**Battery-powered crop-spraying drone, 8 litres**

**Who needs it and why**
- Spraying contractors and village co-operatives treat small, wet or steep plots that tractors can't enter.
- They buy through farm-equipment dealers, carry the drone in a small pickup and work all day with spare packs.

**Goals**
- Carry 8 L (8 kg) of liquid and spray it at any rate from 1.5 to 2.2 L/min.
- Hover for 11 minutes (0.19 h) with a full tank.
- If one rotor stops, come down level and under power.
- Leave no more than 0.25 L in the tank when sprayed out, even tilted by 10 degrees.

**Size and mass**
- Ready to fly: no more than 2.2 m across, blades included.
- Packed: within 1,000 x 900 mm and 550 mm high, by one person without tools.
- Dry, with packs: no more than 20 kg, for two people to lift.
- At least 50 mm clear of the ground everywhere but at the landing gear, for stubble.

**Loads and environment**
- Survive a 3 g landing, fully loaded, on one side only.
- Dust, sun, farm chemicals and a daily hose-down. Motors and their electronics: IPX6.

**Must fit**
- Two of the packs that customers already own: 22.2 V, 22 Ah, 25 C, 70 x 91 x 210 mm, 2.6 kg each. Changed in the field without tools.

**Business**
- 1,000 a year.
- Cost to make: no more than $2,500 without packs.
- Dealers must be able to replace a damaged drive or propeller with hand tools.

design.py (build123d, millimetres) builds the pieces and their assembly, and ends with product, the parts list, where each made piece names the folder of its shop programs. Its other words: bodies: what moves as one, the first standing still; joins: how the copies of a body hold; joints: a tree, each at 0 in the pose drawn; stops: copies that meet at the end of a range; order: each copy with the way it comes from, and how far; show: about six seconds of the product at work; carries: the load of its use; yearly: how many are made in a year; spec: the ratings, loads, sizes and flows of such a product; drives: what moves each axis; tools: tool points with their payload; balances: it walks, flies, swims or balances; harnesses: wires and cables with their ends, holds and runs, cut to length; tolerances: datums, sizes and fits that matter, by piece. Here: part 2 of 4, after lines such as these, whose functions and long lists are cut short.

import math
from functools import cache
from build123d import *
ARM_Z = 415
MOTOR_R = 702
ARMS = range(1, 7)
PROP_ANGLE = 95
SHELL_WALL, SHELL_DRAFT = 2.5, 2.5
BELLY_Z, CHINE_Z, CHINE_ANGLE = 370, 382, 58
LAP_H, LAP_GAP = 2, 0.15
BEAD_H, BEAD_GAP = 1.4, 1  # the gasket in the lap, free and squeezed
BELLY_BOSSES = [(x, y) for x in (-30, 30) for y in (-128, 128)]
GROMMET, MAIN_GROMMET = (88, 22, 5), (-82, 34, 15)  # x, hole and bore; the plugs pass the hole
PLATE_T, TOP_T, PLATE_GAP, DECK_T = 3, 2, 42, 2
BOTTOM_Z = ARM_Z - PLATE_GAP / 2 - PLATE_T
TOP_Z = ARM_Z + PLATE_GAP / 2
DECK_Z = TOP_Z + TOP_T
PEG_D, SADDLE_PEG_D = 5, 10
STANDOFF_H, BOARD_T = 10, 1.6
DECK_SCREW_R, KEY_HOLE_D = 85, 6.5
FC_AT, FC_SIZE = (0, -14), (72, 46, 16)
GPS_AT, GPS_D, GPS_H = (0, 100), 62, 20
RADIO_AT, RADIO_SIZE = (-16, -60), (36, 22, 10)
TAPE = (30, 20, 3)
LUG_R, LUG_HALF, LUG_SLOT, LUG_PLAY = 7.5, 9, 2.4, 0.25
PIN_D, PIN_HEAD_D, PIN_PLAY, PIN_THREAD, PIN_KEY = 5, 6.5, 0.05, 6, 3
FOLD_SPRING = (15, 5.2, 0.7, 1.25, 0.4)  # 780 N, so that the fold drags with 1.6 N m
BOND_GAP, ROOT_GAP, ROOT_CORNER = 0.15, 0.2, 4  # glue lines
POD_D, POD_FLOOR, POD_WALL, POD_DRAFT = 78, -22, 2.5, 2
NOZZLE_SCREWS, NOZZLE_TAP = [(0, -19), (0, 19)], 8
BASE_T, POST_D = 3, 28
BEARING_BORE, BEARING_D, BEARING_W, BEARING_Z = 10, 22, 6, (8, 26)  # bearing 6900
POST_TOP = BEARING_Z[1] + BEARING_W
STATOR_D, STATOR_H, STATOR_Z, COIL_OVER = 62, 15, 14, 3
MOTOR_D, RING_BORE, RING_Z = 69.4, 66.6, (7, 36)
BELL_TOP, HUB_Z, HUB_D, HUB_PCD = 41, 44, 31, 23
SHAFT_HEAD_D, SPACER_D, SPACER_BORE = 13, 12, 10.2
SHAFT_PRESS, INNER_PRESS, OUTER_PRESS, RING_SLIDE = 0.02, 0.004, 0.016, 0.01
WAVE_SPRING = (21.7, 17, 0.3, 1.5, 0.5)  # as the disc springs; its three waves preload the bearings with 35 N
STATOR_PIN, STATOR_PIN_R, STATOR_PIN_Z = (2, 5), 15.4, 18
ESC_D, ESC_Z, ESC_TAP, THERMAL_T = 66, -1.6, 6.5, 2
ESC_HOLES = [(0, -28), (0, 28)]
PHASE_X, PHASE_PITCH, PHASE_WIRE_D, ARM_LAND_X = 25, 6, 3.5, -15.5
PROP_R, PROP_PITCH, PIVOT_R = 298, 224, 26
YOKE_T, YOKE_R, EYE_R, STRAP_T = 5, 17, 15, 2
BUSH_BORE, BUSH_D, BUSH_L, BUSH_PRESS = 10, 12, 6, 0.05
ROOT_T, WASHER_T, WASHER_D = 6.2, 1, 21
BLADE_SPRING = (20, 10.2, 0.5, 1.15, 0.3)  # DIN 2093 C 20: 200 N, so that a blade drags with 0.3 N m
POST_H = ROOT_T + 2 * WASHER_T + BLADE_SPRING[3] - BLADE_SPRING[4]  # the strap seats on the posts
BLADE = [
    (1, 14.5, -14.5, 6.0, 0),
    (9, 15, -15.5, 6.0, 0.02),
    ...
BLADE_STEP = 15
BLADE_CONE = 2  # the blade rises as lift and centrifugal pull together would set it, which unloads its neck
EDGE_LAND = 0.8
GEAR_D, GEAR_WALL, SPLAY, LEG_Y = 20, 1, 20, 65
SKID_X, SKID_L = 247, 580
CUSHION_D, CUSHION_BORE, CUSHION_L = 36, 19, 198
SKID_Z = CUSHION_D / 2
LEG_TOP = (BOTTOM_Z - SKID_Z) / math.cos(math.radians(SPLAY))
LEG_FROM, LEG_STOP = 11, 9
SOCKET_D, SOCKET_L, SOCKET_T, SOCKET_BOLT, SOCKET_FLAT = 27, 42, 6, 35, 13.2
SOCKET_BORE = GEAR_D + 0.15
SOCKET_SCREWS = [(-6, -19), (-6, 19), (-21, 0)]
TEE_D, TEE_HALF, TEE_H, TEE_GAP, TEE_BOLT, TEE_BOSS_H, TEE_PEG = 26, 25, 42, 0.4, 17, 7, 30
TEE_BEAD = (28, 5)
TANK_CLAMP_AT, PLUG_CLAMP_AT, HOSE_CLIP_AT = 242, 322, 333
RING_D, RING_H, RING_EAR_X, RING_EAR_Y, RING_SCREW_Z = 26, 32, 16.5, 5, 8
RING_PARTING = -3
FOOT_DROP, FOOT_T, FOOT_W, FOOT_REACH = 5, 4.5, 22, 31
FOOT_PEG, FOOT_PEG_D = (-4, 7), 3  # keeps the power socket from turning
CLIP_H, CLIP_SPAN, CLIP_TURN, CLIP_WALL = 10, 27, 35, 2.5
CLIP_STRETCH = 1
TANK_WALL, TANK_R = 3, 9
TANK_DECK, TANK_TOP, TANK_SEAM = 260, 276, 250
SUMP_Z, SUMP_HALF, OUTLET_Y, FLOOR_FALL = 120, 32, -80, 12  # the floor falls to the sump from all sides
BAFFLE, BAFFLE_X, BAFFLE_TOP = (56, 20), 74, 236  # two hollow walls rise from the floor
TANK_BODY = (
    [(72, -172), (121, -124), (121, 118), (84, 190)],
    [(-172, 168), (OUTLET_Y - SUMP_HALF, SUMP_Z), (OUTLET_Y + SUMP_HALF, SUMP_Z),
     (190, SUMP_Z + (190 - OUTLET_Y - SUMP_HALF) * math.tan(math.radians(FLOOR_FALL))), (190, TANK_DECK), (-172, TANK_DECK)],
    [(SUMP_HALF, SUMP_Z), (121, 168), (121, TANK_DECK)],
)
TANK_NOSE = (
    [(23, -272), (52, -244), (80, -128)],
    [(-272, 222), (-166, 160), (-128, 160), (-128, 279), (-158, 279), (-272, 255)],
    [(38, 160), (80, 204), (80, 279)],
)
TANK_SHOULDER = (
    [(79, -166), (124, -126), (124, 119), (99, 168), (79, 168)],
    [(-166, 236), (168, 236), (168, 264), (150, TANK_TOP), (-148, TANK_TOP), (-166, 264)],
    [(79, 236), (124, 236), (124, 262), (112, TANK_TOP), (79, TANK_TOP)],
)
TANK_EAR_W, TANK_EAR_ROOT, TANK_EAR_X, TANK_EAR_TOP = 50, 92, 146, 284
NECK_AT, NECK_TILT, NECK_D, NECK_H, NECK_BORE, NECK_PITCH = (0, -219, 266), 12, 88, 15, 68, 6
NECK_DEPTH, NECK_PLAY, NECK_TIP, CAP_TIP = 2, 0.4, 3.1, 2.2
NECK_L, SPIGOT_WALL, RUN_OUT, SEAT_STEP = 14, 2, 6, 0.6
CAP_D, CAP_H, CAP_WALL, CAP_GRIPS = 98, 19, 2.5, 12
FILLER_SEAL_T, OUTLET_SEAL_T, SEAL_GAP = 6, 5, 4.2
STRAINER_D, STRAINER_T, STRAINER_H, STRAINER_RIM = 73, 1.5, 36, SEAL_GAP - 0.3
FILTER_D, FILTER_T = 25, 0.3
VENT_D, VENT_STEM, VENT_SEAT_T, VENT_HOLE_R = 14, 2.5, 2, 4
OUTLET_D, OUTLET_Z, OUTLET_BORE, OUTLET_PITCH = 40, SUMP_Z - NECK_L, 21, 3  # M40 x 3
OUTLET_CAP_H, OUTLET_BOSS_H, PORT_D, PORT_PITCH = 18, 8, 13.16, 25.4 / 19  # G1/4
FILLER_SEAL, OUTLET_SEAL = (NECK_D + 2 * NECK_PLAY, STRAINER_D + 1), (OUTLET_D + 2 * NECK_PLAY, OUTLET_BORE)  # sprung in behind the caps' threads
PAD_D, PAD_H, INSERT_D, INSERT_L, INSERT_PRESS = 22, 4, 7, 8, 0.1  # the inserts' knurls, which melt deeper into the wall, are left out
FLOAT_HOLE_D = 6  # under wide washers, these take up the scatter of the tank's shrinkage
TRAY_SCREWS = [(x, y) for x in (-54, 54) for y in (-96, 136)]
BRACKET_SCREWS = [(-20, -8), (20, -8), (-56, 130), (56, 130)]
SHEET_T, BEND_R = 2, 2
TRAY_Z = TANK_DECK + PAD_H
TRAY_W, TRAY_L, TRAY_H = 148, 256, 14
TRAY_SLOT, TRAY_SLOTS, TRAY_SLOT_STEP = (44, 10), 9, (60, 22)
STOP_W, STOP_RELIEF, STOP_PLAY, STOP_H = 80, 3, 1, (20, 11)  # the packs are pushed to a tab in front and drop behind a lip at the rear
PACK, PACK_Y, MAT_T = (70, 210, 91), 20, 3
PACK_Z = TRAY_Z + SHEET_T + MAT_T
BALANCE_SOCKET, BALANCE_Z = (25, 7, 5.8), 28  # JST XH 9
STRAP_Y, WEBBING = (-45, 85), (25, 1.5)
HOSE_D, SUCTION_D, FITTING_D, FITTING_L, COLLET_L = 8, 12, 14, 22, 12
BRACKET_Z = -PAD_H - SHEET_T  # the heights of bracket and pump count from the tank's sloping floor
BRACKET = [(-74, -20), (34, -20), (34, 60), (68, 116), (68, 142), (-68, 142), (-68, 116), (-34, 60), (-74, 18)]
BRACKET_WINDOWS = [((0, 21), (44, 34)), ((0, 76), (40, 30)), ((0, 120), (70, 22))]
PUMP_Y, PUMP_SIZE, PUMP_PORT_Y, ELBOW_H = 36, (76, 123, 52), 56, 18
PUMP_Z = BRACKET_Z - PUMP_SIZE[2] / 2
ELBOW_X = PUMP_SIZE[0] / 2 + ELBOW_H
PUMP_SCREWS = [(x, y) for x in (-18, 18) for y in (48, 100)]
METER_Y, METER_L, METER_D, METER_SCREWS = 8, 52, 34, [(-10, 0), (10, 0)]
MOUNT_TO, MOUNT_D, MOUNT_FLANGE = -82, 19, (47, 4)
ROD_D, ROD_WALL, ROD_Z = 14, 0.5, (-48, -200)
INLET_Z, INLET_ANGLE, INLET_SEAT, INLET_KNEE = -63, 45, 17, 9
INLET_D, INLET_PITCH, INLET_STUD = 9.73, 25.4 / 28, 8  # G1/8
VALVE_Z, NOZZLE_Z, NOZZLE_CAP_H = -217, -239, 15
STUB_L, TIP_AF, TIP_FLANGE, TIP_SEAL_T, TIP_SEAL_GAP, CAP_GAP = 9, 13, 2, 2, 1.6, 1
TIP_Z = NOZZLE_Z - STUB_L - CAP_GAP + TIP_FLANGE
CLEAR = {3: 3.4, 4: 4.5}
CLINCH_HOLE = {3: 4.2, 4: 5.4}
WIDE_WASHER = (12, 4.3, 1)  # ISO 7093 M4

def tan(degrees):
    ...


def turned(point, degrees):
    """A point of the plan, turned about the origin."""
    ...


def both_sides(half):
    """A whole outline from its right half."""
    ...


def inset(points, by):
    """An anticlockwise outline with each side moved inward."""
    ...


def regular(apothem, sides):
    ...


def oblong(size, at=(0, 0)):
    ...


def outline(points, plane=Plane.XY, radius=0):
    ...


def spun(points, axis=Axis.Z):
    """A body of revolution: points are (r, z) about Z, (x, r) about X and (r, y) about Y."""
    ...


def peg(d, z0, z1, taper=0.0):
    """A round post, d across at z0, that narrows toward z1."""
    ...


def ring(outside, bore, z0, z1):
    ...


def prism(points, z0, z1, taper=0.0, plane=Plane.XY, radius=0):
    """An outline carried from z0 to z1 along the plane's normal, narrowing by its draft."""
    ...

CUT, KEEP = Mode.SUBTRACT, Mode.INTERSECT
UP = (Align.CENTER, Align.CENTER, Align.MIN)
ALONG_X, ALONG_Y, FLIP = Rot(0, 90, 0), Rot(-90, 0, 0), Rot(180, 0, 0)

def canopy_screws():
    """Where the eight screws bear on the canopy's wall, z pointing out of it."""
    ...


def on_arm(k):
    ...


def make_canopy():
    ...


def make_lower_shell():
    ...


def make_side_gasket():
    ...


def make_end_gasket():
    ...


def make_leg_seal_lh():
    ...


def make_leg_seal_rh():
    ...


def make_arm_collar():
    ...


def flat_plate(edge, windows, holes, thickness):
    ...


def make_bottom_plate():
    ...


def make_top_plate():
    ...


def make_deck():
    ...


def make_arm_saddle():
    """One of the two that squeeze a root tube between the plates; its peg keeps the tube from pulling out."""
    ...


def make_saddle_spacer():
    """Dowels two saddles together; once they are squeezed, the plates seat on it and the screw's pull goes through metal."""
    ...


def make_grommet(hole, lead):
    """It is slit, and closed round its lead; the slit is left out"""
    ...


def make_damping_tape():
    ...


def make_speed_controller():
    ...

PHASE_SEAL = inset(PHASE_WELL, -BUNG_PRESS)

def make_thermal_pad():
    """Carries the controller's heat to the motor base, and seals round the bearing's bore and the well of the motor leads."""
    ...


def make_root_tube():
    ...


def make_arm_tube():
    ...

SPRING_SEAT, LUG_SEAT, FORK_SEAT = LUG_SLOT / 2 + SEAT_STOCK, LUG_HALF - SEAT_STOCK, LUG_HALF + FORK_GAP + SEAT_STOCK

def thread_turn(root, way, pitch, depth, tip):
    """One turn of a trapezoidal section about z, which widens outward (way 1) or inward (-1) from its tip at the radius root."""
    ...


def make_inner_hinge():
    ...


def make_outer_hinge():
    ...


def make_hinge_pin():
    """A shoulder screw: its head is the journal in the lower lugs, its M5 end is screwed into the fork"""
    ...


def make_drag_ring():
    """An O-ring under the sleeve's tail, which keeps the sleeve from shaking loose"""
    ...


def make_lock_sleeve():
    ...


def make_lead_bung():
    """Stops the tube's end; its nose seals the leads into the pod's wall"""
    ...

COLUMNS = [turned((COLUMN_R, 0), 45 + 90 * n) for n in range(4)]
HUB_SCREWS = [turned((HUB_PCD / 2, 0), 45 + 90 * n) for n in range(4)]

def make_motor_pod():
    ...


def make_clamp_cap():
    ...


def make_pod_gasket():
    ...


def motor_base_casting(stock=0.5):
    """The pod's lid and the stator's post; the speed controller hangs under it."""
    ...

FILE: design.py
def make_motor_base():
    with BuildPart() as part:
        add(motor_base_casting(stock=0))
        chamfer(part.edges().filter_by(GeomType.CIRCLE).group_by(Axis.Z)[-1], 0.4)
        with Locations(*COLUMNS):
            Hole(1.5, 7)
        with Locations(*ESC_HOLES):
            add(peg(3, ESC_Z, ESC_Z + ESC_TAP), mode=CUT)
        add(Pos(0, 0, STATOR_PIN_Z) * ALONG_X * peg(STATOR_PIN[0], 0, POST_D), mode=CUT)
    return part.part


def make_stator_pin():
    return peg(STATOR_PIN[0], -STATOR_PIN[1], 0)


def make_phase_seal():
    """Shuts the well of the motor leads and grips each of them"""
    with BuildPart() as part:
        add(prism(PHASE_SEAL, 0, BASE_T, radius=3))
        with Locations((PHASE_X, 0)), GridLocations(0, PHASE_PITCH, 1, 3):
            Hole(PHASE_WIRE_D / 2, BASE_T)
    return part.part


def make_stator():
    """24 wound teeth; a keyway sets its leads over their holes"""
    with BuildPart() as part:
        add([ring(POST_D + 9, POST_D, 0, STATOR_H), ring(STATOR_D, STATOR_D - 3, 0, STATOR_H)])
        with PolarLocations(0, 24):
            add(prism([(18, -1.9), (29.7, -3.3), (29.7, 3.3), (18, 1.9)], -COIL_OVER, STATOR_H + COIL_OVER - 1))
        add(prism(oblong((3.4, STATOR_PIN[0] + 0.1), (POST_D / 2, 0)), 0, STATOR_H), mode=CUT)
    return part.part


def make_magnet_ring():
    with BuildPart() as part:
        add(ring(MOTOR_D, RING_BORE, *RING_Z))
        chamfer(part.edges().filter_by(GeomType.CIRCLE).group_by(SortBy.RADIUS)[-1], 0.6)
        with Locations((0, 0, STATOR_Z)), PolarLocations(STATOR_D / 2 + 1.5, 28):
            Box(2.2, 5.8, STATOR_H, align=UP)
    return part.part


def bell_vents():
    return [Rot(0, 0, 60 * n) * prism([(18, -6), (27.5, -11), (27.5, 11), (18, 6)], BELL_TOP - 2.5, BELL_TOP + 1, -5, radius=2.5) for n in range(6)]


@cache
def bell_casting(stock=0.5):
    spigot, bore, rim = RING_BORE / 2 - 0.02 + stock, BEARING_BORE / 2 - stock, MOTOR_D / 2 + stock
    lean, under = 0.4 * stock, BELL_TOP - 2.5
    with BuildPart() as part:
        add(spun([(bore, POST_TOP - stock), (6.7, POST_TOP - stock), (8, RING_Z[1] + 1.5), (HUB_D / 2, RING_Z[1] + 1.5), (HUB_D / 2 + 0.5, under), (29.8, under), (30.8, under - 1),
                  (31.2, RING_Z[1] - 5), (spigot - lean, RING_Z[1] - 5), (spigot, RING_Z[1] - stock), (rim, RING_Z[1] - stock), (rim - lean, BELL_TOP - 1), (MOTOR_D / 2 - 1, BELL_TOP),
                  (HUB_D / 2 + 0.5, BELL_TOP), (HUB_D / 2, HUB_Z + stock), (bore - 2 * lean, HUB_Z + stock)]))
        add(bell_vents(), mode=CUT)
    return part.part


def make_bell():
    with BuildPart() as part:
        add(bell_casting(stock=0))
        add(peg(BEARING_BORE + 1, HUB_Z, HUB_Z - 1, 45), mode=CUT)
        with Locations(*HUB_SCREWS):
            Hole(1.5, HUB_Z + 1)
    return part.part


SHAFT_FOOT, SHAFT_STEP, SHAFT_TOP, SHAFT_TAP = BEARING_Z[0] + 0.5, BEARING_Z[1] - 1, HUB_Z + 2, 12


def make_motor_shaft():
    """Its head carries the thrust and centres the hub yoke"""
    r, seat, head = (BEARING_BORE + INNER_PRESS) / 2, (BEARING_BORE + SHAFT_PRESS) / 2, SHAFT_HEAD_D / 2 - 0.06
    foot = (BEARING_BORE - RING_SLIDE) / 2
    return spun([(2, SHAFT_FOOT), (foot - 0.5, SHAFT_FOOT), (foot, SHAFT_FOOT + 0.5), (foot, SHAFT_STEP - 0.5), (r, SHAFT_STEP), (r, POST_TOP + 0.5), (seat, POST_TOP + 1),
                 (seat, HUB_Z), (head, HUB_Z), (head, SHAFT_TOP - 0.4), (head - 0.4, SHAFT_TOP), (0, SHAFT_TOP), (0, SHAFT_FOOT + SHAFT_TAP), (2, SHAFT_FOOT + SHAFT_TAP)])


def make_bearing_outer():
    return ring(BEARING_D, 14.4, 0, BEARING_W)


def make_bearing_inner():
    return ring(13.8, BEARING_BORE, 0, BEARING_W)


def make_bearing_spacer():
    """Carries the shaft screw's pull past the balls"""
    return ring(SPACER_D, SPACER_BORE, BEARING_Z[0] + BEARING_W, BEARING_Z[1])


def make_wave_spring():
    """At its free height; fitted, it stands on z = 0."""
    outside, bore, thickness, height, squeeze = WAVE_SPRING
    strip = oblong(((outside - bore) / 2, thickness), ((outside + bore) / 4, (thickness - squeeze) / 2))
    with BuildPart() as wave:
        loft([Rot(0, 0, 15 * n) * Pos(0, 0, (height - thickness) * math.sin(math.pi * n / 8) ** 2) * outline(strip, Plane.XZ) for n in range(9)])
    with BuildPart() as part:
        with PolarLocations(0, 3):
            add(wave.part)
    return part.part


# ---------------------------------------------------------------- propellers

YOKE = both_sides([(12, -YOKE_R + 1), (PIVOT_R + 10, -8), (PIVOT_R + 10, 8), (12, YOKE_R - 1)])
YOKE_CORNER, POST_PLAY = 9, 0.06


def make_hub_yoke():
    with BuildPart() as part:
        add(prism(YOKE, 0, YOKE_T, radius=YOKE_CORNER))
        with PolarLocations(PIVOT_R, 2):
            Cylinder((BUSH_BORE - POST_PLAY) / 2, YOKE_T + POST_H, align=UP)
        chamfer(part.edges().filter_by(GeomType.CIRCLE).group_by(Axis.Z)[-1], 0.3)
        with PolarLocations(PIVOT_R, 2):
            Hole(2, YOKE_T + POST_H)
        with Locations(*HUB_SCREWS):
            Hole(CLEAR[3] / 2, 12)
        Hole(SHAFT_HEAD_D / 2, 12)
    return part.part


STRAP_HOLES = [((-PIVOT_R, 0), 4.2), ((0, 0), 8), ((PIVOT_R, 0), 4.2), *((at, KEY_HOLE_D) for at in HUB_SCREWS)]


def make_hub_strap():
    """The hub screws pass through it, so the propeller is balanced, fitted and changed as a unit."""
    with BuildPart() as part:
        with BuildSketch():
            add(outline(YOKE, radius=YOKE_CORNER))
            for at, d in STRAP_HOLES:
                with Locations(at):
                    Circle(d / 2, mode=CUT)
        extrude(amount=STRAP_T)
    return part.part


def camber(row, share):
    """A point on a blade section's mean line; share is 0 at the leading and 1 at the trailing edge."""
    x, lead, trail, _, twist = row
    y = lead + (trail - lead) * share
    slope = math.tan(twist * math.atan(PROP_PITCH / (2 * math.pi * (x + PIVOT_R))))
    return Vector(x, y, y * slope + 0.14 * twist * (lead - trail) * (share * (1 - share) - 0.2) + max(x - EYE_R, 0) * tan(BLADE_CONE))


def blade_rows():
    """The blade's sections at even steps."""
    rows = [BLADE[0]]
    for a, b in zip(BLADE, BLADE[1:]):
        steps = round((b[0] - a[0]) / BLADE_STEP)
        rows += [[u + (v - u) * (n + 1) / steps for u, v in zip(a, b)] for n in range(steps)]
    return rows


def aerofoil(row):
    shares = [(n / 8) ** 2 for n in range(1, 9)]
    half = [Vector(0, 0, 1.3 * (row[3] - EDGE_LAND / 3) * math.sqrt(s) * (1 - s) + EDGE_LAND / 2 * s) for s in shares]
    points = [*(camber(row, s) + h for s, h in zip(shares[::-1], half[::-1])), camber(row, 0), *(camber(row, s) - h for s, h in zip(shares, half))]
    return Face(Wire([Edge.make_spline(points, parameters=list(range(len(points)))), Edge.make_line(points[-1], points[0])]))


@cache
def blade_moulding():
    with BuildPart() as part:
        loft([aerofoil(row) for row in blade_rows()])
        add(spun([(0, -ROOT_T / 2), (EYE_R - 0.2, -ROOT_T / 2), (EYE_R, -1), (EYE_R, 1), (EYE_R - 0.2, ROOT_T / 2), (0, ROOT_T / 2)]))
        add(peg(BUSH_D - 0.4, ROOT_T / 2, -ROOT_T / 2), mode=CUT)
    return part.part


def make_blade_ccw():
    with BuildPart() as part:
        add(blade_moulding())
        Hole((BUSH_D - BUSH_PRESS) / 2, ROOT_T)
    return part.part


def make_blade_cw():
    with BuildPart() as part:
        mirror(make_blade_ccw(), Plane.XZ)
    return part.part


def make_blade_bush():
    return ring(BUSH_D, BUSH_BORE, -BUSH_L / 2, BUSH_L / 2)


# ---------------------------------------------------------------- nozzles

INLET = Pos(-INLET_SEAT, 0, INLET_Z) * Rot(0, -90, 0)
INLET_LEG = Pos(0, 0, INLET_KNEE) * Rot(0, INLET_ANGLE, 0)


def mount_cores():
    """The hollows of the nozzle mount: from above, the rod's socket from below, and the inlet."""
    socket = spun([(0, ROD_Z[0] + 0.5), (ROD_D / 2 + BOND_GAP, ROD_Z[0]), (ROD_D / 2 + BOND_GAP + 0.33, MOUNT_TO), (0, MOUNT_TO)])
    return [peg(14, POD_FLOOR, ROD_Z[0] + 3, 1), socket, INLET * peg(8.2, 0, -INLET_STUD, 1)]


@cache
def nozzle_mount_moulding():
    flange, t = MOUNT_FLANGE
    with BuildPart() as part:
        add(peg(flange, POD_FLOOR, POD_FLOOR - t - 1))
        ridge = POD_FLOOR - t - NOZZLE_SCREWS[1][1] * tan(0.6)
        add(prism(both_sides([(0, ridge), (flange, ridge + flange * tan(0.6)), (flange, POD_FLOOR)]), -flange, flange, plane=Plane.YZ), mode=KEEP)
        add(spun([(0, POD_FLOOR), (MOUNT_D / 2 + 0.3, POD_FLOOR), (MOUNT_D / 2, MOUNT_TO + 3), (MOUNT_D / 2 - 1, MOUNT_TO), (0, MOUNT_TO)]))
        add(INLET * peg(15, 0, -INLET_SEAT))
        add(mount_cores(), mode=CUT)
    return part.part


def make_nozzle_mount():
    with BuildPart() as part:
        add(nozzle_mount_moulding())
        add(INLET * peg(INLET_D, 0, -INLET_SEAT), mode=CUT)
        with Locations(*NOZZLE_SCREWS):
            Hole(CLEAR[3] / 2, 30)
    return part.part


def make_drop_rod():
    with BuildPart() as part:
        add(ring(ROD_D, ROD_D - 2 * ROD_WALL, *ROD_Z))
        add(Pos(0, 0, INLET_Z) * ALONG_X * peg(5, -ROD_D, 0), mode=CUT)
    return part.part


def make_nozzle_body():
    """A nozzle holder with its diaphragm anti-drip valve on the inboard side."""
    top = ROD_Z[1] + 14
    with BuildPart() as part:
        add(spun([(0, top), (8.5, top), (9.5, top - 4), (9.5, top - 14), (8.5, top - 16), (10.5, top - 20), (10.5, NOZZLE_Z + 10), (8, NOZZLE_Z + 8), (8, NOZZLE_Z + 5),
                  (12.5, NOZZLE_Z + 4), (12.5, NOZZLE_Z), (9, NOZZLE_Z), (9, NOZZLE_Z - STUB_L), (0, NOZZLE_Z - STUB_L)]))
        add(Pos(0, 0, VALVE_Z) * spun([(0, 0), (0, 9), (-14, 9), (-14, 14), (-16, 15), (-28, 15), (-38, 8), (-40, 5), (-40, 0)], Axis.X))
        add([Pos(0, 0, VALVE_Z) * ALONG_X * Pos(*turned((14.5, 0), 22.5 + 45 * n)) * peg(3, -27, -17) for n in range(8)])
        with Locations(Pos(-10.5, 0, top - 6) * ALONG_Y):
            add([peg(8, -5, 5), peg(5.5, 5, 7.5), prism(regular(2.75, 6), -5, -7.4)])  # the ear and screw of its collar
        add([peg(ROD_D + 0.1, top, ROD_Z[1]), peg(6, top, TIP_Z)], mode=CUT)
        add(prism(regular(TIP_AF / 2 + 0.1, 6), NOZZLE_Z - STUB_L, TIP_Z + TIP_SEAL_GAP), mode=CUT)
    return part.part


def make_nozzle_cap():
    with BuildPart() as part:
        add(spun([(9, 0), (13.5, 0), (13.5, -7), (10.5, -NOZZLE_CAP_H + 2), (8, -NOZZLE_CAP_H), (5.1, -NOZZLE_CAP_H), (5.1, -STUB_L), (9, -STUB_L)]))
        with Locations((0, 0, -4)), PolarLocations(14, 2, 90):
            Box(4, 3, 8)
    return part.part


def make_spray_tip():
    """Its six-sided flange keys it in the holder, with the fan along x, across the line of flight."""
    with BuildPart() as part:
        add([prism(regular(TIP_AF / 2, 6), 0, -TIP_FLANGE), peg(10, 0, -9)])
        add(spun([(0, 0), (0, -9), (0.6, -9), (0.6, -7), (2.5, -5), (2.5, 0)]), mode=CUT)
        add(prism([(-1, -9), (1, -9), (0, -7.4)], -6, 6, plane=Plane.YZ), mode=CUT)
    return part.part


# ---------------------------------------------------------------- landing gear

LEGS = [(i, j) for i in (1, -1) for j in (-1, 1)]
LEVEL = Rot(0, SPLAY, 0)
FOOT = LEVEL * Pos(-FOOT_REACH, 0, -FOOT_DROP)


def on_leg(i, j, along=0.0):
    """A place on the leg of side i and end j: z runs up the leg, x outward."""
    return Pos(i * SKID_X, j * LEG_Y, SKID_Z) * Rot(0, 0, 90 - 90 * i) * Rot(0, -SPLAY, 0) * Pos(0, 0, along)


def level_slab(points, top, thickness, radius, taper):
    """A level flange on a leg's fitting, its edges drafted along the leg."""
    upper = Plane(LEVEL * Pos(0, 0, top))
    lower = Plane(Pos(0, 0, -thickness / math.cos(math.radians(SPLAY))) * upper.location)
    lean = thickness * tan(taper)
    with BuildPart() as part:
        loft([outline(points, upper, radius), outline(inset(points, lean), lower, radius - lean)], ruled=True)
    return part.part


def make_leg():
    with BuildPart() as part:
        add(ring(GEAR_D, GEAR_D - 2 * GEAR_WALL, LEG_FROM, LEG_TOP - LEG_STOP))
        with Locations(Pos(0, 0, TEE_PEG) * ALONG_X):
            Hole(PEG_D / 2 + 0.1, GEAR_D)
        with Locations(Pos(0, 0, LEG_TOP - SOCKET_BOLT) * ALONG_Y):
            Hole(2.1, GEAR_D)
    return part.part


def make_skid():
    with BuildPart() as part:
        add(ALONG_Y * ring(GEAR_D, GEAR_D - 2 * GEAR_WALL, -SKID_L / 2, SKID_L / 2))
        with Locations(*(Pos(0, j * LEG_Y) * ALONG_X for j in (-1, 1))):
            Hole(PEG_D / 2 + 0.1, GEAR_D)
    return part.part


def make_cushion():
    return ring(CUSHION_D, CUSHION_BORE, 0, CUSHION_L)


def make_skid_plug():
    stem = GEAR_D / 2 - GEAR_WALL + 0.2
    return spun([(0, 5), (11, 5), (15, 3), (16.5, 0), (stem, 0), (stem, -12), (stem - 1, -14), (5.5, -14), (5, 1), (0, 1)])


def socket_barrel():
    with BuildPart() as part:
        add(peg(SOCKET_D - 1, -SOCKET_L, 10, -1))
        add(prism(oblong((9, 2 * (SOCKET_FLAT - (SOCKET_L - SOCKET_BOLT + 3) * tan(1)))), -SOCKET_L, 10, -1))
    return part.part


@cache
def leg_socket_casting():
    with BuildPart() as part:
        add(socket_barrel())
        split(bisect_by=Plane(LEVEL), keep=Keep.BOTTOM)
        add(level_slab([(-28, -7), (-12, -27), (1, -27), (8, 0), (1, 27), (-12, 27), (-28, 7)], 0, SOCKET_T, 5, 1.5))
        add(peg(GEAR_D - 0.6, -SOCKET_L, -LEG_STOP - 0.5, 1.2), mode=CUT)
        add(peg(16, -LEG_STOP - 0.5, 10, 2), mode=CUT)
    return part.part


def make_leg_socket():
    with BuildPart() as part:
        add(leg_socket_casting())
        bore = SOCKET_BORE / 2
        add(spun([(0, -LEG_STOP), (bore, -LEG_STOP), (bore, 0.5 - SOCKET_L), (bore + 0.5, -SOCKET_L), (0, -SOCKET_L)]), mode=CUT)
        with Locations(Pos(0, 0, -SOCKET_BOLT) * ALONG_Y):
            Hole(2.1, SOCKET_D)
        with Locations(*(LEVEL * Pos(x, y) for x, y in SOCKET_SCREWS)):
            Hole(2, SOCKET_T + 1)
    return part.part


def tee_bores():
    return [ALONG_Y * peg(GEAR_D, -2 * TEE_H, 2 * TEE_H), peg(GEAR_D, 0, 2 * TEE_H)]


def make_tee_half():
    """Half of a tee clamp: the leg runs along z, the skid along y; a peg enters each tube."""
    with BuildPart() as part:
        add([ALONG_Y * peg(TEE_D + 0.6, -TEE_HALF, TEE_HALF), peg(TEE_D, 0, TEE_H)])
        add(spun([(0, TEE_H - TEE_BEAD[1] - 1), (TEE_D / 2, TEE_H - TEE_BEAD[1] - 1), (TEE_BEAD[0] / 2, TEE_H - TEE_BEAD[1]), (TEE_BEAD[0] / 2, TEE_H), (0, TEE_H)]))
        add(prism(oblong((2 * TEE_HALF, 2 * TEE_H)), TEE_GAP, TEE_D, 1.5, Plane.YZ), mode=KEEP)
        add(prism(both_sides([(TEE_HALF - 1, 5), (TEE_HALF - 1, 19), (12, TEE_H - 4)]), TEE_GAP, TEE_GAP + 3, 2, Plane.YZ))
        with Locations(*(Pos(0, j * TEE_BOLT, TEE_BOLT) * ALONG_X for j in (-1, 1))):
            add(peg(11, TEE_GAP, TEE_BOSS_H, 2))
            add(peg(CLEAR[4] + 0.2, TEE_GAP, TEE_BOSS_H, 1), mode=CUT)
        add(tee_bores(), mode=CUT)
        with Locations(*(Pos(0, 0, z) * ALONG_X for z in (0, TEE_PEG))):
            add(peg(PEG_D, GEAR_D / 2 + 0.5, GEAR_D / 2 - 2, 3))
    return part.part


@cache
def tank_clamp_moulding():
    """A slit ring with two ears outboard and a level foot inboard."""
    with BuildPart() as part:
        add(level_slab(oblong((FOOT_REACH + 8, FOOT_W), (-FOOT_REACH / 2 - 4, 0)), -FOOT_DROP, FOOT_T, 4, 2))
        with BuildPart(mode=Mode.PRIVATE) as ribs:
            for j in (-1, 1):
                add(prism(oblong((FOOT_REACH, 3), (-FOOT_REACH / 2 - 4, j * 8.3)), 4, -RING_H / 2, 0.7))
            add(prism([(-4, -RING_H / 2), (-4, -5), (-FOOT_REACH - 3, 4), (-FOOT_REACH - 3, 1), (-12, -RING_H / 2)], -FOOT_W, FOOT_W, plane=Plane.XZ), mode=KEEP)
        add(ribs.part)
        for end in (-RING_H / 2, RING_H / 2):
            add([peg(RING_D + 0.8, RING_PARTING, end, 1), prism(oblong((12, 2 * (RING_EAR_Y + 5 * tan(0.6))), (RING_EAR_X - 1, 0)), RING_PARTING, end, 0.6)])
        for end in (-RING_H, RING_H):
            add([peg(GEAR_D - 0.06, RING_PARTING, end, -0.55), prism(oblong((20, 2), (RING_EAR_X, 0)), RING_PARTING, end, -1)], mode=CUT)
    return part.part


def make_tank_clamp():
    with BuildPart() as part:
        add(tank_clamp_moulding())
        with Locations(*(Pos(RING_EAR_X, 0, z) * ALONG_Y for z in (-RING_SCREW_Z, RING_SCREW_Z))):
            Hole(CLEAR[3] / 2, RING_D)
        with Locations(FOOT):
            Hole(CLEAR[4] / 2, FOOT_T + 1)
        add(FOOT * Pos(*FOOT_PEG) * peg(FOOT_PEG_D, 0, -FOOT_PEG_D), mode=CUT)
    return part.part


def make_hose_clip():
    """Two rubber rings: one is stretched over a leg, the other over a hose tee's stem."""
    rings = ((0, GEAR_D), (CLIP_SPAN, FITTING_D))
    with BuildPart() as part:
        for end in (0, CLIP_H):
            add(prism(oblong((CLIP_SPAN, 3), (CLIP_SPAN / 2, 0)), CLIP_H / 2, end, 1))
            add([Pos(x, 0) * peg(d + 2 * CLIP_WALL, CLIP_H / 2, end, 1) for x, d in rings])
            add([Pos(x, 0) * peg(d - CLIP_STRETCH, CLIP_H / 2, end, -0.55) for x, d in rings], mode=CUT)
    return part.part


# ---------------------------------------------------------------- tank

NECK = Pos(*NECK_AT) * Rot(NECK_TILT, 0, 0)
NECKS = [(NECK * Pos(0, 0, NECK_H), NECK_D, NECK_BORE), (Pos(0, OUTLET_Y, OUTLET_Z) * FLIP, OUTLET_D, OUTLET_BORE)]
UNDER = Pos(0, 0, SUMP_Z - (OUTLET_Y + SUMP_HALF) * tan(FLOOR_FALL)) * Rot(FLOOR_FALL, 0, 0)  # the sloping floor, which carries the pump
EAR_SEAT = (on_leg(1, 1, TANK_CLAMP_AT) * FOOT).position
TANK_INSERTS = [
    *(Pos(i * EAR_SEAT.X, j * LEG_Y, EAR_SEAT.Z) * FLIP for i, j in LEGS),
    *(Pos(x, y, TRAY_Z) for x, y in TRAY_SCREWS),
    *(UNDER * Pos(x, y, -PAD_H) * FLIP for x, y in BRACKET_SCREWS),
]


def lobe(plan, side, front, wall):
    """What three views have in common, with all edges rounded."""
    with BuildPart() as part:
        add(prism(inset(plan, TANK_R), 0, 400))
        add(prism(inset(side, TANK_R), -200, 200, plane=Plane.YZ), mode=KEEP)
        add(prism(inset(front, TANK_R), -300, 300, plane=Plane.XZ), mode=KEEP)
        offset(amount=TANK_R - wall, kind=Kind.ARC)
    return part.part


def tank_lobes(wall):
    """Body, nose, shoulders and ears, each a wall's thickness under the skin."""
    low, knee = EAR_SEAT.Z, TANK_SEAM + 3
    ear_front = [(TANK_EAR_ROOT, low), (TANK_EAR_X, low), (TANK_EAR_X, knee), (TANK_EAR_X - (TANK_EAR_TOP - knee) * tan(SPLAY), TANK_EAR_TOP), (TANK_EAR_ROOT, TANK_EAR_TOP)]
    with BuildPart() as ear:
        add(prism(inset(ear_front, wall), wall - TANK_EAR_W / 2, TANK_EAR_W / 2 - wall, plane=Plane.XZ))
        fillet(ear.edges(), TANK_R - 2 - wall)
    body, nose = (lobe(both_sides(plan), side, both_sides(front), wall) for plan, side, front in (TANK_BODY, TANK_NOSE))
    shoulder = lobe(*TANK_SHOULDER, wall)
    return body, nose, [shoulder, shoulder.mirror(Plane.YZ)], [Pos(0, j * LEG_Y) * Rot(0, 0, 90 - 90 * i) * ear.part for i, j in LEGS]


def baffles(wall):
    with BuildPart() as part:
        add(prism(inset(oblong(BAFFLE), -wall), BAFFLE_TOP + wall, SUMP_Z - 5, -1.5))
        fillet(part.edges() - part.edges().group_by(Axis.Z)[0], TANK_R - 2 + wall)
    return [Pos(i * BAFFLE_X, 0) * part.part for i in (-1, 1)]


def insert_pockets(wall):
    r, floor = (INSERT_D - INSERT_PRESS) / 2 + wall, -INSERT_L - 1 - wall
    pocket = peg(2 * r, 1, floor)
    if wall:
        pocket = spun([(0, 1), (r + 1.5, 1), (r + 1.5, 0.5 - wall), (r, -wall - 1), (r, floor + 2.2), (r - 2.2, floor), (0, floor)])
    return [place * pocket for place in TANK_INSERTS]

@cache
def tank_skin(wall=0.0):
    """The tank as a solid, or with a wall the room in it."""
    body, nose, shoulders, ears = tank_lobes(wall)
    with BuildPart() as part:
        for lobes in (body, nose, shoulders, ears):
            add(lobes)
        if wall:
            # Inside, the melt rounds the ridges where two lobes meet.
            deck = TANK_DECK - wall
            ridges = [(0, TANK_NOSE[0][-1][1] - wall, deck), *((i * (TANK_SHOULDER[0][0][0] + wall), 0, deck) for i in (-1, 1)),
                      *((i * (TANK_EAR_ROOT + wall), j * LEG_Y, TANK_TOP - wall) for i, j in LEGS)]
            fillet([part.edges().filter_by(GeomType.LINE).sort_by_distance(at)[0] for at in ridges], wall - 0.1)
        add([place * peg(d + 7 - 0.8 * wall, -NECK_L - 3 - wall, -NECK_L - wall, 45) for place, d, _ in NECKS])
        pad = peg(PAD_D + 2 * (PAD_H + 5) * tan(30) - 2.3 * wall, -PAD_H - 5, -wall, 30)
        add([place * pad for place in TANK_INSERTS[4:]])
        add(baffles(wall), mode=CUT)
        fillet(part.edges(Select.NEW), TANK_R - 4 - wall)
        add(insert_pockets(wall), mode=CUT)
    return part.part


def make_tank():
    with BuildPart() as part:
        add(tank_skin())
        add(tank_skin(TANK_WALL), mode=CUT)
        add([place * peg(bore + 2 * SPIGOT_WALL, 0, -NECK_L - 6) for place, _, bore in NECKS], mode=CUT)
    return part.part


def neck_profile(d, bore):
    """Its free end is the origin."""
    r, spigot, foot = d / 2, bore / 2 + SPIGOT_WALL + 0.03, -NECK_L - TANK_WALL
    return [(bore / 2, 0), (r - 2, 0), (r, -1), (r, NECK_DEPTH - NECK_L), (r - NECK_DEPTH, -NECK_L), (spigot, -NECK_L), (spigot, foot), (bore / 2, foot)]


# Where the grooves of neck and cap cross +x; tightened, the loaded flanks touch.
NECK_GROOVE = -1
CAP_GROOVE = NECK_GROOVE - NECK_PITCH / 2 - SEAL_GAP + 0.27


def filler_groove(root, way, tip, start, turns):
    turn = thread_turn(root, way, NECK_PITCH, NECK_DEPTH + 0.5, tip)
    return [Pos(0, 0, start - n * NECK_PITCH) * turn for n in range(turns)]


def make_filler_neck():
    with BuildPart() as part:
        add(spun(neck_profile(NECK_D, NECK_BORE)))
        for turn in filler_groove(NECK_D / 2 - NECK_DEPTH, 1, NECK_TIP, NECK_GROOVE, 4):
            add(turn, mode=CUT)
    return part.part


def make_outlet_neck():
    return spun(neck_profile(OUTLET_D, OUTLET_BORE))


def cap_bore(d, skirt):
    """The inside of a cap as it is moulded."""
    r = d / 2 - NECK_DEPTH + NECK_PLAY
    return spun([(0, 0), (r - 0.1, 0), (r + 0.1, skirt + 1.5), (r + 1.6, skirt), (0, skirt)])


def cap_relief(d):
    """The thread's run-out, which also keeps the seal in the cap."""
    return peg(d + 2 * NECK_PLAY + 0.2, -RUN_OUT, -SEAT_STEP)


@cache
def filler_cap_moulding():
    """The origin is the middle of the face that presses the seal."""
    skirt = CAP_WALL - CAP_H
    with BuildPart() as part:
        add(peg(CAP_D, skirt, CAP_WALL, 2))
        fillet(part.edges().filter_by(GeomType.CIRCLE).group_by(Axis.Z)[-1], 2)
        with PolarLocations(CAP_D / 2 + 18.5, CAP_GRIPS):
            add(peg(40, skirt - 1, CAP_WALL + 1, -2), mode=CUT)
        add(peg(22, CAP_WALL - 1, CAP_WALL + 1, 20))
        with PolarLocations(25, 3, 90):
            add(prism(oblong((32, 8)), CAP_WALL - 1, CAP_WALL + 0.8, 20))
        add(spun([(42, CAP_WALL - 0.5), (45.5, CAP_WALL - 0.5), (44.8, CAP_WALL + 0.8), (42.7, CAP_WALL + 0.8)]))
        add(cap_bore(NECK_D, skirt), mode=CUT)
        add([peg(11, VENT_SEAT_T, CAP_WALL + 1, -10), peg(VENT_STEM, 0, VENT_SEAT_T)], mode=CUT)  # seat of the vent valve
        with PolarLocations(VENT_HOLE_R, 3):
            add(peg(1.6, 0, VENT_SEAT_T, 2), mode=CUT)
    return part.part


def make_filler_cap():
    with BuildPart() as part:
        add(filler_cap_moulding())
        add(cap_relief(NECK_D), mode=CUT)
        for turn in filler_groove(NECK_D / 2 + NECK_PLAY, -1, CAP_TIP, CAP_GROOVE, 3):
            add(turn, mode=CUT)
    return part.part


def make_vent_valve():
    """An umbrella under the cap's vent holes: it lets air in and no liquid out"""
    stem = VENT_STEM / 2
    return spun([(0, -1.5), (stem, -1.5), (VENT_D / 2, -0.4), (VENT_D / 2, 0), (stem, 0), (stem, VENT_SEAT_T), (stem + 0.5, VENT_SEAT_T), (stem - 0.3, VENT_SEAT_T + 1.4), (0, VENT_SEAT_T + 1.4)])


def make_filler_seal():
    return ring(*FILLER_SEAL, 0, FILLER_SEAL_T)


def strainer_slots():
    return [prism(oblong((1.5, 2 * math.sqrt(26**2 - x * x)), (x, 0)), STRAINER_T - STRAINER_H, -STRAINER_H) for x in range(-20, 21, 4)]


def make_strainer():
    """A slotted basket that hangs in the filler"""
    rim, mouth, floor = STRAINER_D / 2, NECK_BORE / 2 - 0.15, NECK_BORE / 2 - 3.3
    with BuildPart() as part:
        add(spun([(0, -STRAINER_H), (floor, -STRAINER_H), (mouth, 0), (rim - 0.1, 0), (rim, STRAINER_RIM), (rim - STRAINER_T, STRAINER_RIM), (rim - STRAINER_T - 0.1, STRAINER_T),
                  (mouth - STRAINER_T, STRAINER_T), (floor - STRAINER_T, STRAINER_T - STRAINER_H), (0, STRAINER_T - STRAINER_H)]))
        add(strainer_slots(), mode=CUT)
    return part.part


@cache
def outlet_cap_moulding():
    """The origin is the middle of the face that presses the seal"""
    skirt, r, boss = 3 - OUTLET_CAP_H, OUTLET_D / 2, 3 + OUTLET_BOSS_H
    with BuildPart() as part:
        add(spun([(5.6, skirt), (r + 3, skirt), (r + 2.7, 2), (r + 1.7, 3), (10, 3), (9.7, boss), (5.8, boss), (5.6, 0)]))
        with PolarLocations(r + 2.6, 12, 15):
            add(peg(2.6, skirt, 1.5, 1))
        add(cap_bore(OUTLET_D, skirt), mode=CUT)
    return part.part


def make_outlet_cap():
    with BuildPart() as part:
        add(outlet_cap_moulding())
        add([cap_relief(OUTLET_D), peg(OUTLET_D, -RUN_OUT, -OUTLET_CAP_H)], mode=CUT)
        Hole(PORT_D / 2, OUTLET_CAP_H)
    return part.part


def make_outlet_seal():
    return ring(*OUTLET_SEAL, 0, OUTLET_SEAL_T)


def make_outlet_filter():
    with BuildPart() as part:
        add(spun([(8.5, 0), (FILTER_D / 2, 0), (FILTER_D / 2, FILTER_T), (9, FILTER_T), (7, 34), (0, 34), (0, 33.5), (6.5, 33.5)]))
        with Locations((0, 0, 17)), PolarLocations(8, 12):
            Box(6, 1.5, 28, mode=CUT)
    return part.part


# ---------------------------------------------------------------- battery

TRAY_WINDOWS = [oblong(TRAY_SLOT, (i * TRAY_SLOT_STEP[0] / 2, PACK_Y + (n - (TRAY_SLOTS - 1) / 2) * TRAY_SLOT_STEP[1])) for i in (-1, 1) for n in range(TRAY_SLOTS)]
TRAY_CORNER, STOP_SPAN = 4, PACK[1] + 2 * (STOP_PLAY + SHEET_T)
TRAY_NOTCHES = [oblong((STOP_W + 2 * STOP_RELIEF, 40), (0, PACK_Y + way * (STOP_SPAN / 2 - BEND_R - 2 * SHEET_T + 20))) for way in (-1, 1)]
PLUG_SIZE, PLUG_DEPTH, PLUG_SHIFT, PLUG_GRIP = (30, 36, 16), 10, 5, 0.1
PLUG_SEAT = (on_leg(-1, 1, PLUG_CLAMP_AT) * FOOT * Pos(-PLUG_SHIFT, 0)).position
PACK_SOCKETS = [Pos(i * PACK[0] / 2, PACK_Y + (PACK[1] - PLUG_SIZE[1]) / 2, PLUG_SEAT.Z) for i in (1, -1)]


def channel(width, length):
    """Sheet with both sides folded up, along y."""
    with BuildPart() as part:
        for by, mode in ((0, Mode.ADD), (SHEET_T, CUT)):
            add(prism(inset(oblong((width, 4 * TRAY_H), (0, 2 * TRAY_H)), by), -length / 2, length / 2, plane=Plane.XZ, radius=BEND_R + SHEET_T - by), mode=mode)
    return part.part


def make_battery_tray():
    with BuildPart() as stops:
        add(channel(STOP_SPAN, STOP_W), rotation=(0, 0, 90))
        front, rear = (prism(oblong((STOP_W, 2 * h)), 0, way * TRAY_L, plane=Plane.XZ, radius=TRAY_CORNER) for way, h in zip((1, -1), STOP_H))
        add(front + rear, mode=KEEP)
    with BuildPart() as part:
        with Locations((0, PACK_Y)):
            add(channel(TRAY_W, TRAY_L))
            add(prism(oblong((TRAY_L, 2 * TRAY_H)), -TRAY_W, TRAY_W, plane=Plane.YZ, radius=TRAY_CORNER), mode=KEEP)
        add([prism(notch, 0, SHEET_T) for notch in TRAY_NOTCHES], mode=CUT)
        add(Pos(0, PACK_Y) * stops.part)
        add([prism(window, 0, SHEET_T, radius=TRAY_CORNER) for window in TRAY_WINDOWS], mode=CUT)
        with Locations(*TRAY_SCREWS):
            Hole(FLOAT_HOLE_D / 2, SHEET_T)
    return part.part


MAT = oblong((2 * PACK[0] - 10, PACK[1] - 10))


def make_battery_mat():
    return prism(MAT, 0, MAT_T, radius=TRAY_CORNER)


def make_battery_pack():
    """In its rear face lie its power socket and, for the charger, that of its cell taps and thermistor"""
    with BuildPart() as part:
        Box(*PACK, align=UP)
        fillet(part.edges(), 4)
        add(Pos(0, (PACK[1] - PLUG_SIZE[1]) / 2, PLUG_SEAT.Z - PACK_Z) * plug_nose(PLUG_DEPTH, PLUG_GRIP), mode=CUT)
        with Locations((0, PACK[1] / 2, BALANCE_Z)):
            Box(*BALANCE_SOCKET, align=(Align.CENTER, Align.MAX, Align.CENTER), mode=CUT)
    return part.part


def make_battery_strap():
    width, t = WEBBING
    loop = both_sides([(TRAY_W / 2, TRAY_Z), (TRAY_W / 2, TRAY_Z + TRAY_H + 2), (PACK[0] - 0.2, PACK_Z + PACK[2])])
    with BuildPart() as part:
        add(prism(inset(loop, -t), -width / 2, width / 2, plane=Plane.XZ, radius=4 + t))
        add(prism(oblong((width + 6, 16), (0, PACK_Z + PACK[2] / 2)), PACK[0], PACK[0] + 7, plane=Plane.YZ, radius=2))  # buckle
        add(prism(loop, -width, width, plane=Plane.XZ, radius=4), mode=CUT)
    return part.part


def plug_nose(depth, grip=0):
    w, length, h = PLUG_SIZE
    return prism(oblong((w - 3 - grip, h - 3 - grip), (0, h / 2)), -length / 2, depth - length / 2, plane=Plane.XZ, radius=2)


def make_power_socket():
    w, length, h = PLUG_SIZE
    with BuildPart() as part:
        add(prism(oblong((w, h), (0, h / 2)), -length / 2, length / 2, plane=Plane.XZ, radius=3))
        add(plug_nose(PLUG_DEPTH), mode=CUT)
        with Locations((-PLUG_SHIFT, 0)):
            add(peg(4, 0, 8), mode=CUT)
            add(Pos(*turned(FOOT_PEG, 180)) * peg(FOOT_PEG_D - 0.1, 0, -2))
    return part.part


def make_battery_plug():
    w, length, h = PLUG_SIZE
    with BuildPart() as part:
        add(prism(oblong((w, h), (0, h / 2)), -length, -length / 2, plane=Plane.XZ, radius=3))
        add(plug_nose(PLUG_DEPTH - 0.5))
    return part.part


# ---------------------------------------------------------------- pump and fittings

METER = UNDER * Pos(-ELBOW_X, METER_Y, PUMP_Z)
METER_HOLES = [(x - ELBOW_X, y + METER_Y) for x, y in METER_SCREWS]
BRACKET_PLATE = (BRACKET, [oblong(size, at) for at, size in BRACKET_WINDOWS], {CLEAR[3]: METER_HOLES, CLEAR[4]: PUMP_SCREWS, FLOAT_HOLE_D: BRACKET_SCREWS})
# Mouths of the sealed sockets of pump (M12) and flow meter (M8), z pointing out.
PUMP_SOCKET = Pos(PUMP_SIZE[2] / 2 + 8, PUMP_Y + 60, 0) * ALONG_X
METER_SOCKET = Pos(METER_D / 2 + 6, 0, 10) * ALONG_X
PUMP_ROTOR = [(0, 48), (4, 48), (4, 56), (9, 56), (9, 64), (4, 64), (4, 80), (14, 80), (14, 110), (4, 110), (4, PUMP_SIZE[1]), (0, PUMP_SIZE[1])]


def make_pump_bracket():
    return flat_plate(*BRACKET_PLATE, SHEET_T)


def make_pump():
    """Valve head, eccentric case and motor"""
    w, length, h = PUMP_SIZE
    with BuildPart() as part:
        add(prism(oblong((w - 16, h)), -PUMP_Y, -PUMP_Y - 42, plane=Plane.XZ, radius=7))
        add(prism(oblong((h, h)), -PUMP_Y - 42, -PUMP_Y - 76, plane=Plane.XZ, radius=4))
        add([ALONG_Y * peg(h - 4, PUMP_Y + 76, PUMP_Y + length), PUMP_SOCKET * peg(12, 0, -10)])
        with Locations(Pos(0, PUMP_PORT_Y) * ALONG_X):
            Cylinder(10, w)
            add([peg(PORT_D, w / 2, w / 2 - 10), peg(PORT_D, -w / 2, 10 - w / 2), peg(6.5, -w / 2, w / 2)], mode=CUT)
        add(Pos(0, PUMP_Y) * spun([(r and r + (0.05 if r == 4 else 0.5), y) for r, y in PUMP_ROTOR], Axis.Y), mode=CUT)
        with Locations(*PUMP_SCREWS):
            add(peg(4, h / 2, h / 2 - 8), mode=CUT)
    return part.part


def make_pump_rotor():
    return spun(PUMP_ROTOR, Axis.Y)


def push_in(hose, length=FITTING_L):
    """One leg of a push-in fitting, with its release collar, along z."""
    r = hose / 2 + 3
    return spun([(0, 0), (r, 0), (r, length - 3), (r - 2, length - 3), (r - 2, length - 1.5), (r, length - 1.5), (r, length), (0, length)])


def elbow(hose, mouth):
    """A push-in elbow with a G1/4 stud along z and its mouth along x"""
    with BuildPart() as part:
        add([peg(hose + 6.6, -hose / 2 - 3.5, ELBOW_H - 6), ALONG_X * push_in(hose), prism(regular(8.5, 6), ELBOW_H - 6, ELBOW_H), peg(PORT_D, ELBOW_H, ELBOW_H + 8)])
        add([peg(hose - 3, -hose / 2, ELBOW_H + 8), ALONG_X * peg(hose / 2, 0, FITTING_L), ALONG_X * peg(mouth, FITTING_L - COLLET_L, FITTING_L)], mode=CUT)
    return part.part


def make_suction_elbow():
    return elbow(SUCTION_D, SUCTION_D / 2)


def make_pressure_elbow():
    return elbow(HOSE_D, HOSE_D)


def make_inlet_fitting():
    """A 45 degree push-in elbow; its G1/8 stud points down."""
    with BuildPart() as part:
        add([peg(INLET_D, -INLET_STUD, 0), prism(regular(6.5, 6), 0, 3.5), peg(12, 3.5, INLET_KNEE), INLET_LEG * push_in(HOSE_D)])
        add(Pos(0, 0, INLET_KNEE) * Rot(0, INLET_ANGLE / 2, 0) * peg(FITTING_D + 0.6, -3, 3))
        add([peg(5.5, -INLET_STUD, INLET_KNEE + 1.5), INLET_LEG * peg(5, 0, FITTING_L)], mode=CUT)
    return part.part


def make_hose_tee():
    """Its stem points down, its two outlets along y."""
    with BuildPart() as part:
        add([place * push_in(HOSE_D) for place in (ALONG_Y, ALONG_Y * FLIP)])
        add(ALONG_Y * peg(FITTING_D + 1, -9, 9))
        add(FLIP * push_in(HOSE_D))
        add([ALONG_Y * peg(5.5, -FITTING_L, FITTING_L), peg(5, 0, -FITTING_L), peg(HOSE_D, COLLET_L - FITTING_L, -FITTING_L)], mode=CUT)
    return part.part


def make_flow_meter():
    """A turbine meter: its two stems plug into the pump's elbow and the first tee"""
    stem = METER_L / 2 + COLLET_L - 0.5
    with BuildPart() as part:
        add([peg(METER_D, -10, PUMP_SIZE[2] / 2), ALONG_Y * peg(FITTING_D, -METER_L / 2, METER_L / 2), ALONG_Y * peg(HOSE_D, -stem, stem), METER_SOCKET * peg(8, 0, -8)])
        add(ALONG_Y * peg(5, -METER_L, METER_L), mode=CUT)
        with Locations(*METER_SCREWS):
            add(peg(3, PUMP_SIZE[2] / 2, PUMP_SIZE[2] / 2 - 8), mode=CUT)
    return part.part


# ---------------------------------------------------------------- standard fasteners


def screw(d, length, head, key):
    top = head[-1][1]
    with BuildPart() as part:
        add(spun([(0, -length), (0.38 * d, -length), (d / 2, 0.12 * d - length), *head, (0, top)]))
        add(prism(regular(key / 2, 6), top, top - 0.5 * key), mode=CUT)
    return part.part


def make_cap_screw(d, length):
    r = {3: 2.75, 4: 3.5}[d]
    return screw(d, length, [(d / 2, 0), (r, 0), (r, 0.9 * d), (0.9 * r, d)], {3: 2.5, 4: 3}[d])


def make_button_screw(d, length):
    return screw(d, length, [(d / 2, 0), (0.95 * d, 0), (0.95 * d, 0.08 * d), (0.86 * d, 0.22 * d), (0.42 * d, 0.55 * d)], {3: 2, 4: 2.5}[d])


def make_set_screw():
    return screw(3, 5, [(1.5, 0)], 1.5)


def make_tapping_screw():
    return spun([(0, -13), (0.3, -13), (1.45, -10.7), (1.45, 0), (2.75, 0), (2.75, 1.4), (1.8, 2.4), (0, 2.4)])


def make_lock_nut(d):
    flats = {3: 5.5, 4: 7}[d]
    with BuildPart() as part:
        add([prism(regular(flats / 2, 6), 0, 0.8 * d), peg(0.94 * flats, 0.8 * d, d + 1, 15)], rotation=(0, 0, 30))
        Hole(d / 2, d + 1)
    return part.part


def make_press_nut(d):
    r, h = {3: (3.15, 1.5), 4: (3.95, 2)}[d]
    return spun([(d / 2, -0.9), (CLINCH_HOLE[d] / 2, -0.9), (CLINCH_HOLE[d] / 2, 0), (r, 0), (r, h), (d / 2, h)])


def make_standoff():
    return ring(CLINCH_HOLE[3], 3, 0, STANDOFF_H)


def make_insert(d, length, outside):
    return ring(outside, d, -length, 0)


def make_washer(outside, bore, thickness):
    return ring(outside, bore, 0, thickness)


def make_disc_spring(outside, bore, thickness, height, squeeze):
    """At its free height, rim down; fitted, it stands on z = 0."""
    low, high = -squeeze / 2, height - squeeze / 2
    return spun([(bore / 2, high - thickness), (outside / 2, low), (outside / 2, low + thickness), (bore / 2, high)])


# ---------------------------------------------------------------- places


def on_motor(k):
    return on_arm(k) * Pos(MOTOR_R, 0)


def on_hub(k):
    return on_motor(k) * Rot(0, 0, PROP_ANGLE)


def on_pivots(k):
    return [on_hub(k) * Rot(0, 0, turn) * Pos(PIVOT_R, 0) for turn in (0, 180)]


def on_clip(i):
    return on_leg(i, -1, HOSE_CLIP_AT) * Rot(0, 0, i * CLIP_TURN)


def on_side_tee(i):
    return on_clip(i) * Pos(CLIP_SPAN, 0, FITTING_L - 3.5) * Rot(0, 0, -i * CLIP_TURN + 90 - 90 * i)


SIDES = (1, -1)
BOTH_WAYS, BOTH_ENDS = (Location(), FLIP), (Location(), Rot(0, 0, 180))
BEAD = Pos(0, 0, ARM_Z + LAP_H + BEAD_GAP - BEAD_H / 2)
CLAMPS = [*(on_leg(i, j, TANK_CLAMP_AT) for i, j in LEGS), on_leg(-1, 1, PLUG_CLAMP_AT)]
CLAMP_BOLTS = [place * Pos(RING_EAR_X, 0, z) * ALONG_Y for place in CLAMPS for z in (-RING_SCREW_Z, RING_SCREW_Z)]
TEE_BOLTS = [on_leg(i, j, TEE_BOLT) * Pos(0, y) * ALONG_X for i, j in LEGS for y in (-TEE_BOLT, TEE_BOLT)]
LEG_BOLTS = [on_leg(i, j, LEG_TOP - SOCKET_BOLT) * Rot(-90 * i * j, 0, 0) for i, j in LEGS]
SKID_ENDS = [Pos(i * SKID_X, j * SKID_L / 2, SKID_Z) * Rot(-90 * j, 0, 0) for i, j in LEGS]
FILLER = NECK * Pos(0, 0, NECK_H + SEAL_GAP)
OUTLET = Pos(0, OUTLET_Y, OUTLET_Z - SEAL_GAP)
OUTLET_ELBOW = OUTLET * Pos(0, 0, -3 - OUTLET_BOSS_H - ELBOW_H) * Rot(0, 0, 55)
PUMP_ELBOWS = {i: UNDER * Plane((i * ELBOW_X, PUMP_PORT_Y, PUMP_Z), (0, -1, 0), (-i, 0, 0)).location for i in SIDES}
FIRST_TEE = UNDER * Plane((-ELBOW_X, METER_Y - METER_L / 2 - FITTING_L, PUMP_Z), (0, 0, -1), (0, -1, 0)).location
# Where a wide washer lies under each screw of the clamps' feet, the tray and the pump bracket.
FOOT_SEATS = [place * FOOT * FLIP * Pos(0, 0, FOOT_T) for place in CLAMPS]
TRAY_SEATS = [Pos(x, y, TRAY_Z + SHEET_T) for x, y in TRAY_SCREWS]
BRACKET_SEATS = [UNDER * Pos(x, y, BRACKET_Z) * FLIP for x, y in BRACKET_SCREWS]
ON_WASHER = Pos(0, 0, WIDE_WASHER[2])
AVIONICS_Z = DECK_Z + DECK_T + TAPE[2]
TAPES = [(FC_AT[0] - 17, FC_AT[1]), (FC_AT[0] + 17, FC_AT[1]), GPS_AT, RADIO_AT]

if __name__ == "__main__":
    saddle, collar, root, tube, bung = make_arm_saddle(), make_arm_collar(), make_root_tube(), make_arm_tube(), make_lead_bung()
    inner, outer, sleeve, pin, drag, set_screw = make_inner_hinge(), make_outer_hinge(), make_lock_sleeve(), make_hinge_pin(), make_drag_ring(), make_set_screw()
    pod, cap, gasket, base, controller, pad = make_motor_pod(), make_clamp_cap(), make_pod_gasket(), make_motor_base(), make_speed_controller(), make_thermal_pad()
    stator, magnets, bell, shaft, wide_washer = make_stator(), make_magnet_ring(), make_bell(), make_motor_shaft(), make_washer(*WIDE_WASHER)
    outer_ring, inner_ring, spacer = make_bearing_outer(), make_bearing_inner(), make_bearing_spacer()
    yoke, strap, ccw, cw, bush, washer = make_hub_yoke(), make_hub_strap(), make_blade_ccw(), make_blade_cw(), make_blade_bush(), make_washer(WASHER_D, BUSH_BORE + 0.2, WASHER_T)
    mount, rod, inlet, nozzle, nozzle_cap, tip = make_nozzle_mount(), make_drop_rod(), make_inlet_fitting(), make_nozzle_body(), make_nozzle_cap(), make_spray_tip()
    leg, skid, cushion, plug, socket = make_leg(), make_skid(), make_cushion(), make_skid_plug(), make_leg_socket()
    tee_half, clamp, clip, hose_tee, suction = make_tee_half(), make_tank_clamp(), make_hose_clip(), make_hose_tee(), make_suction_elbow()
    pack, webbing, tape, standoff, tapping = make_battery_pack(), make_battery_strap(), make_damping_tape(), make_standoff(), make_tapping_screw()
    fold_spring, fold_washer, blade_spring = make_disc_spring(*FOLD_SPRING), make_washer(2 * LUG_R, PIN_D + 0.3, FORK_SEAT - LUG_SEAT), make_disc_spring(*BLADE_SPRING)
    limiter, stator_pin, phase_seal, wave_spring, tip_gasket = make_saddle_spacer(), make_stator_pin(), make_phase_seal(), make_wave_spring(), make_washer(TIP_AF, 6, TIP_SEAL_T)
    side_gasket, end_gasket, seal_lh, seal_rh, pack_plug = make_side_gasket(), make_end_gasket(), make_leg_seal_lh(), make_leg_seal_rh(), make_battery_plug()
    cap_screw, button, nut, press_nut, insert = map(cache, (make_cap_screw, make_button_screw, make_lock_nut, make_press_nut, make_insert))
    assembly = Compound(children=[
        Pos(0, 0, BOTTOM_Z) * make_bottom_plate(),  # Bottom plate-1
        Pos(0, 0, TOP_Z) * make_top_plate(),  # Top plate-1
        Pos(0, 0, DECK_Z) * make_deck(),  # Deck-1
        Location() * make_canopy(),  # Canopy-1
        Location() * make_lower_shell(),  # Lower shell-1
        *[place.location * button(3, 6) for place in canopy_screws()],  # Canopy screw
        *[place.location * Pos(0, 0, -SHELL_WALL - 0.05) * insert(3, 4, 4) for place in canopy_screws()],  # Canopy insert
        *[Pos(x, y, BOTTOM_Z + PLATE_T) * tapping for x, y in BELLY_BOSSES],  # Shell screw
        Pos(GROMMET[0], 0, BELLY_Z) * make_grommet(*GROMMET[1:]),  # Grommet-1
        Pos(MAIN_GROMMET[0], 0, BELLY_Z) * make_grommet(*MAIN_GROMMET[1:]),  # Main grommet-1
        *[turn * BEAD * way * side_gasket for turn in BOTH_ENDS for way in BOTH_WAYS],  # Side gasket
        *[turn * BEAD * end_gasket for turn in BOTH_ENDS],  # End gasket
        *[turn * seal_lh for turn in BOTH_ENDS],  # Leg seal LH
        *[turn * seal_rh for turn in BOTH_ENDS],  # Leg seal RH
        *[on_arm(k) * saddle for k in ARMS],  # Arm saddle
        *[on_arm(k) * FLIP * saddle for k in ARMS],  # Arm saddle
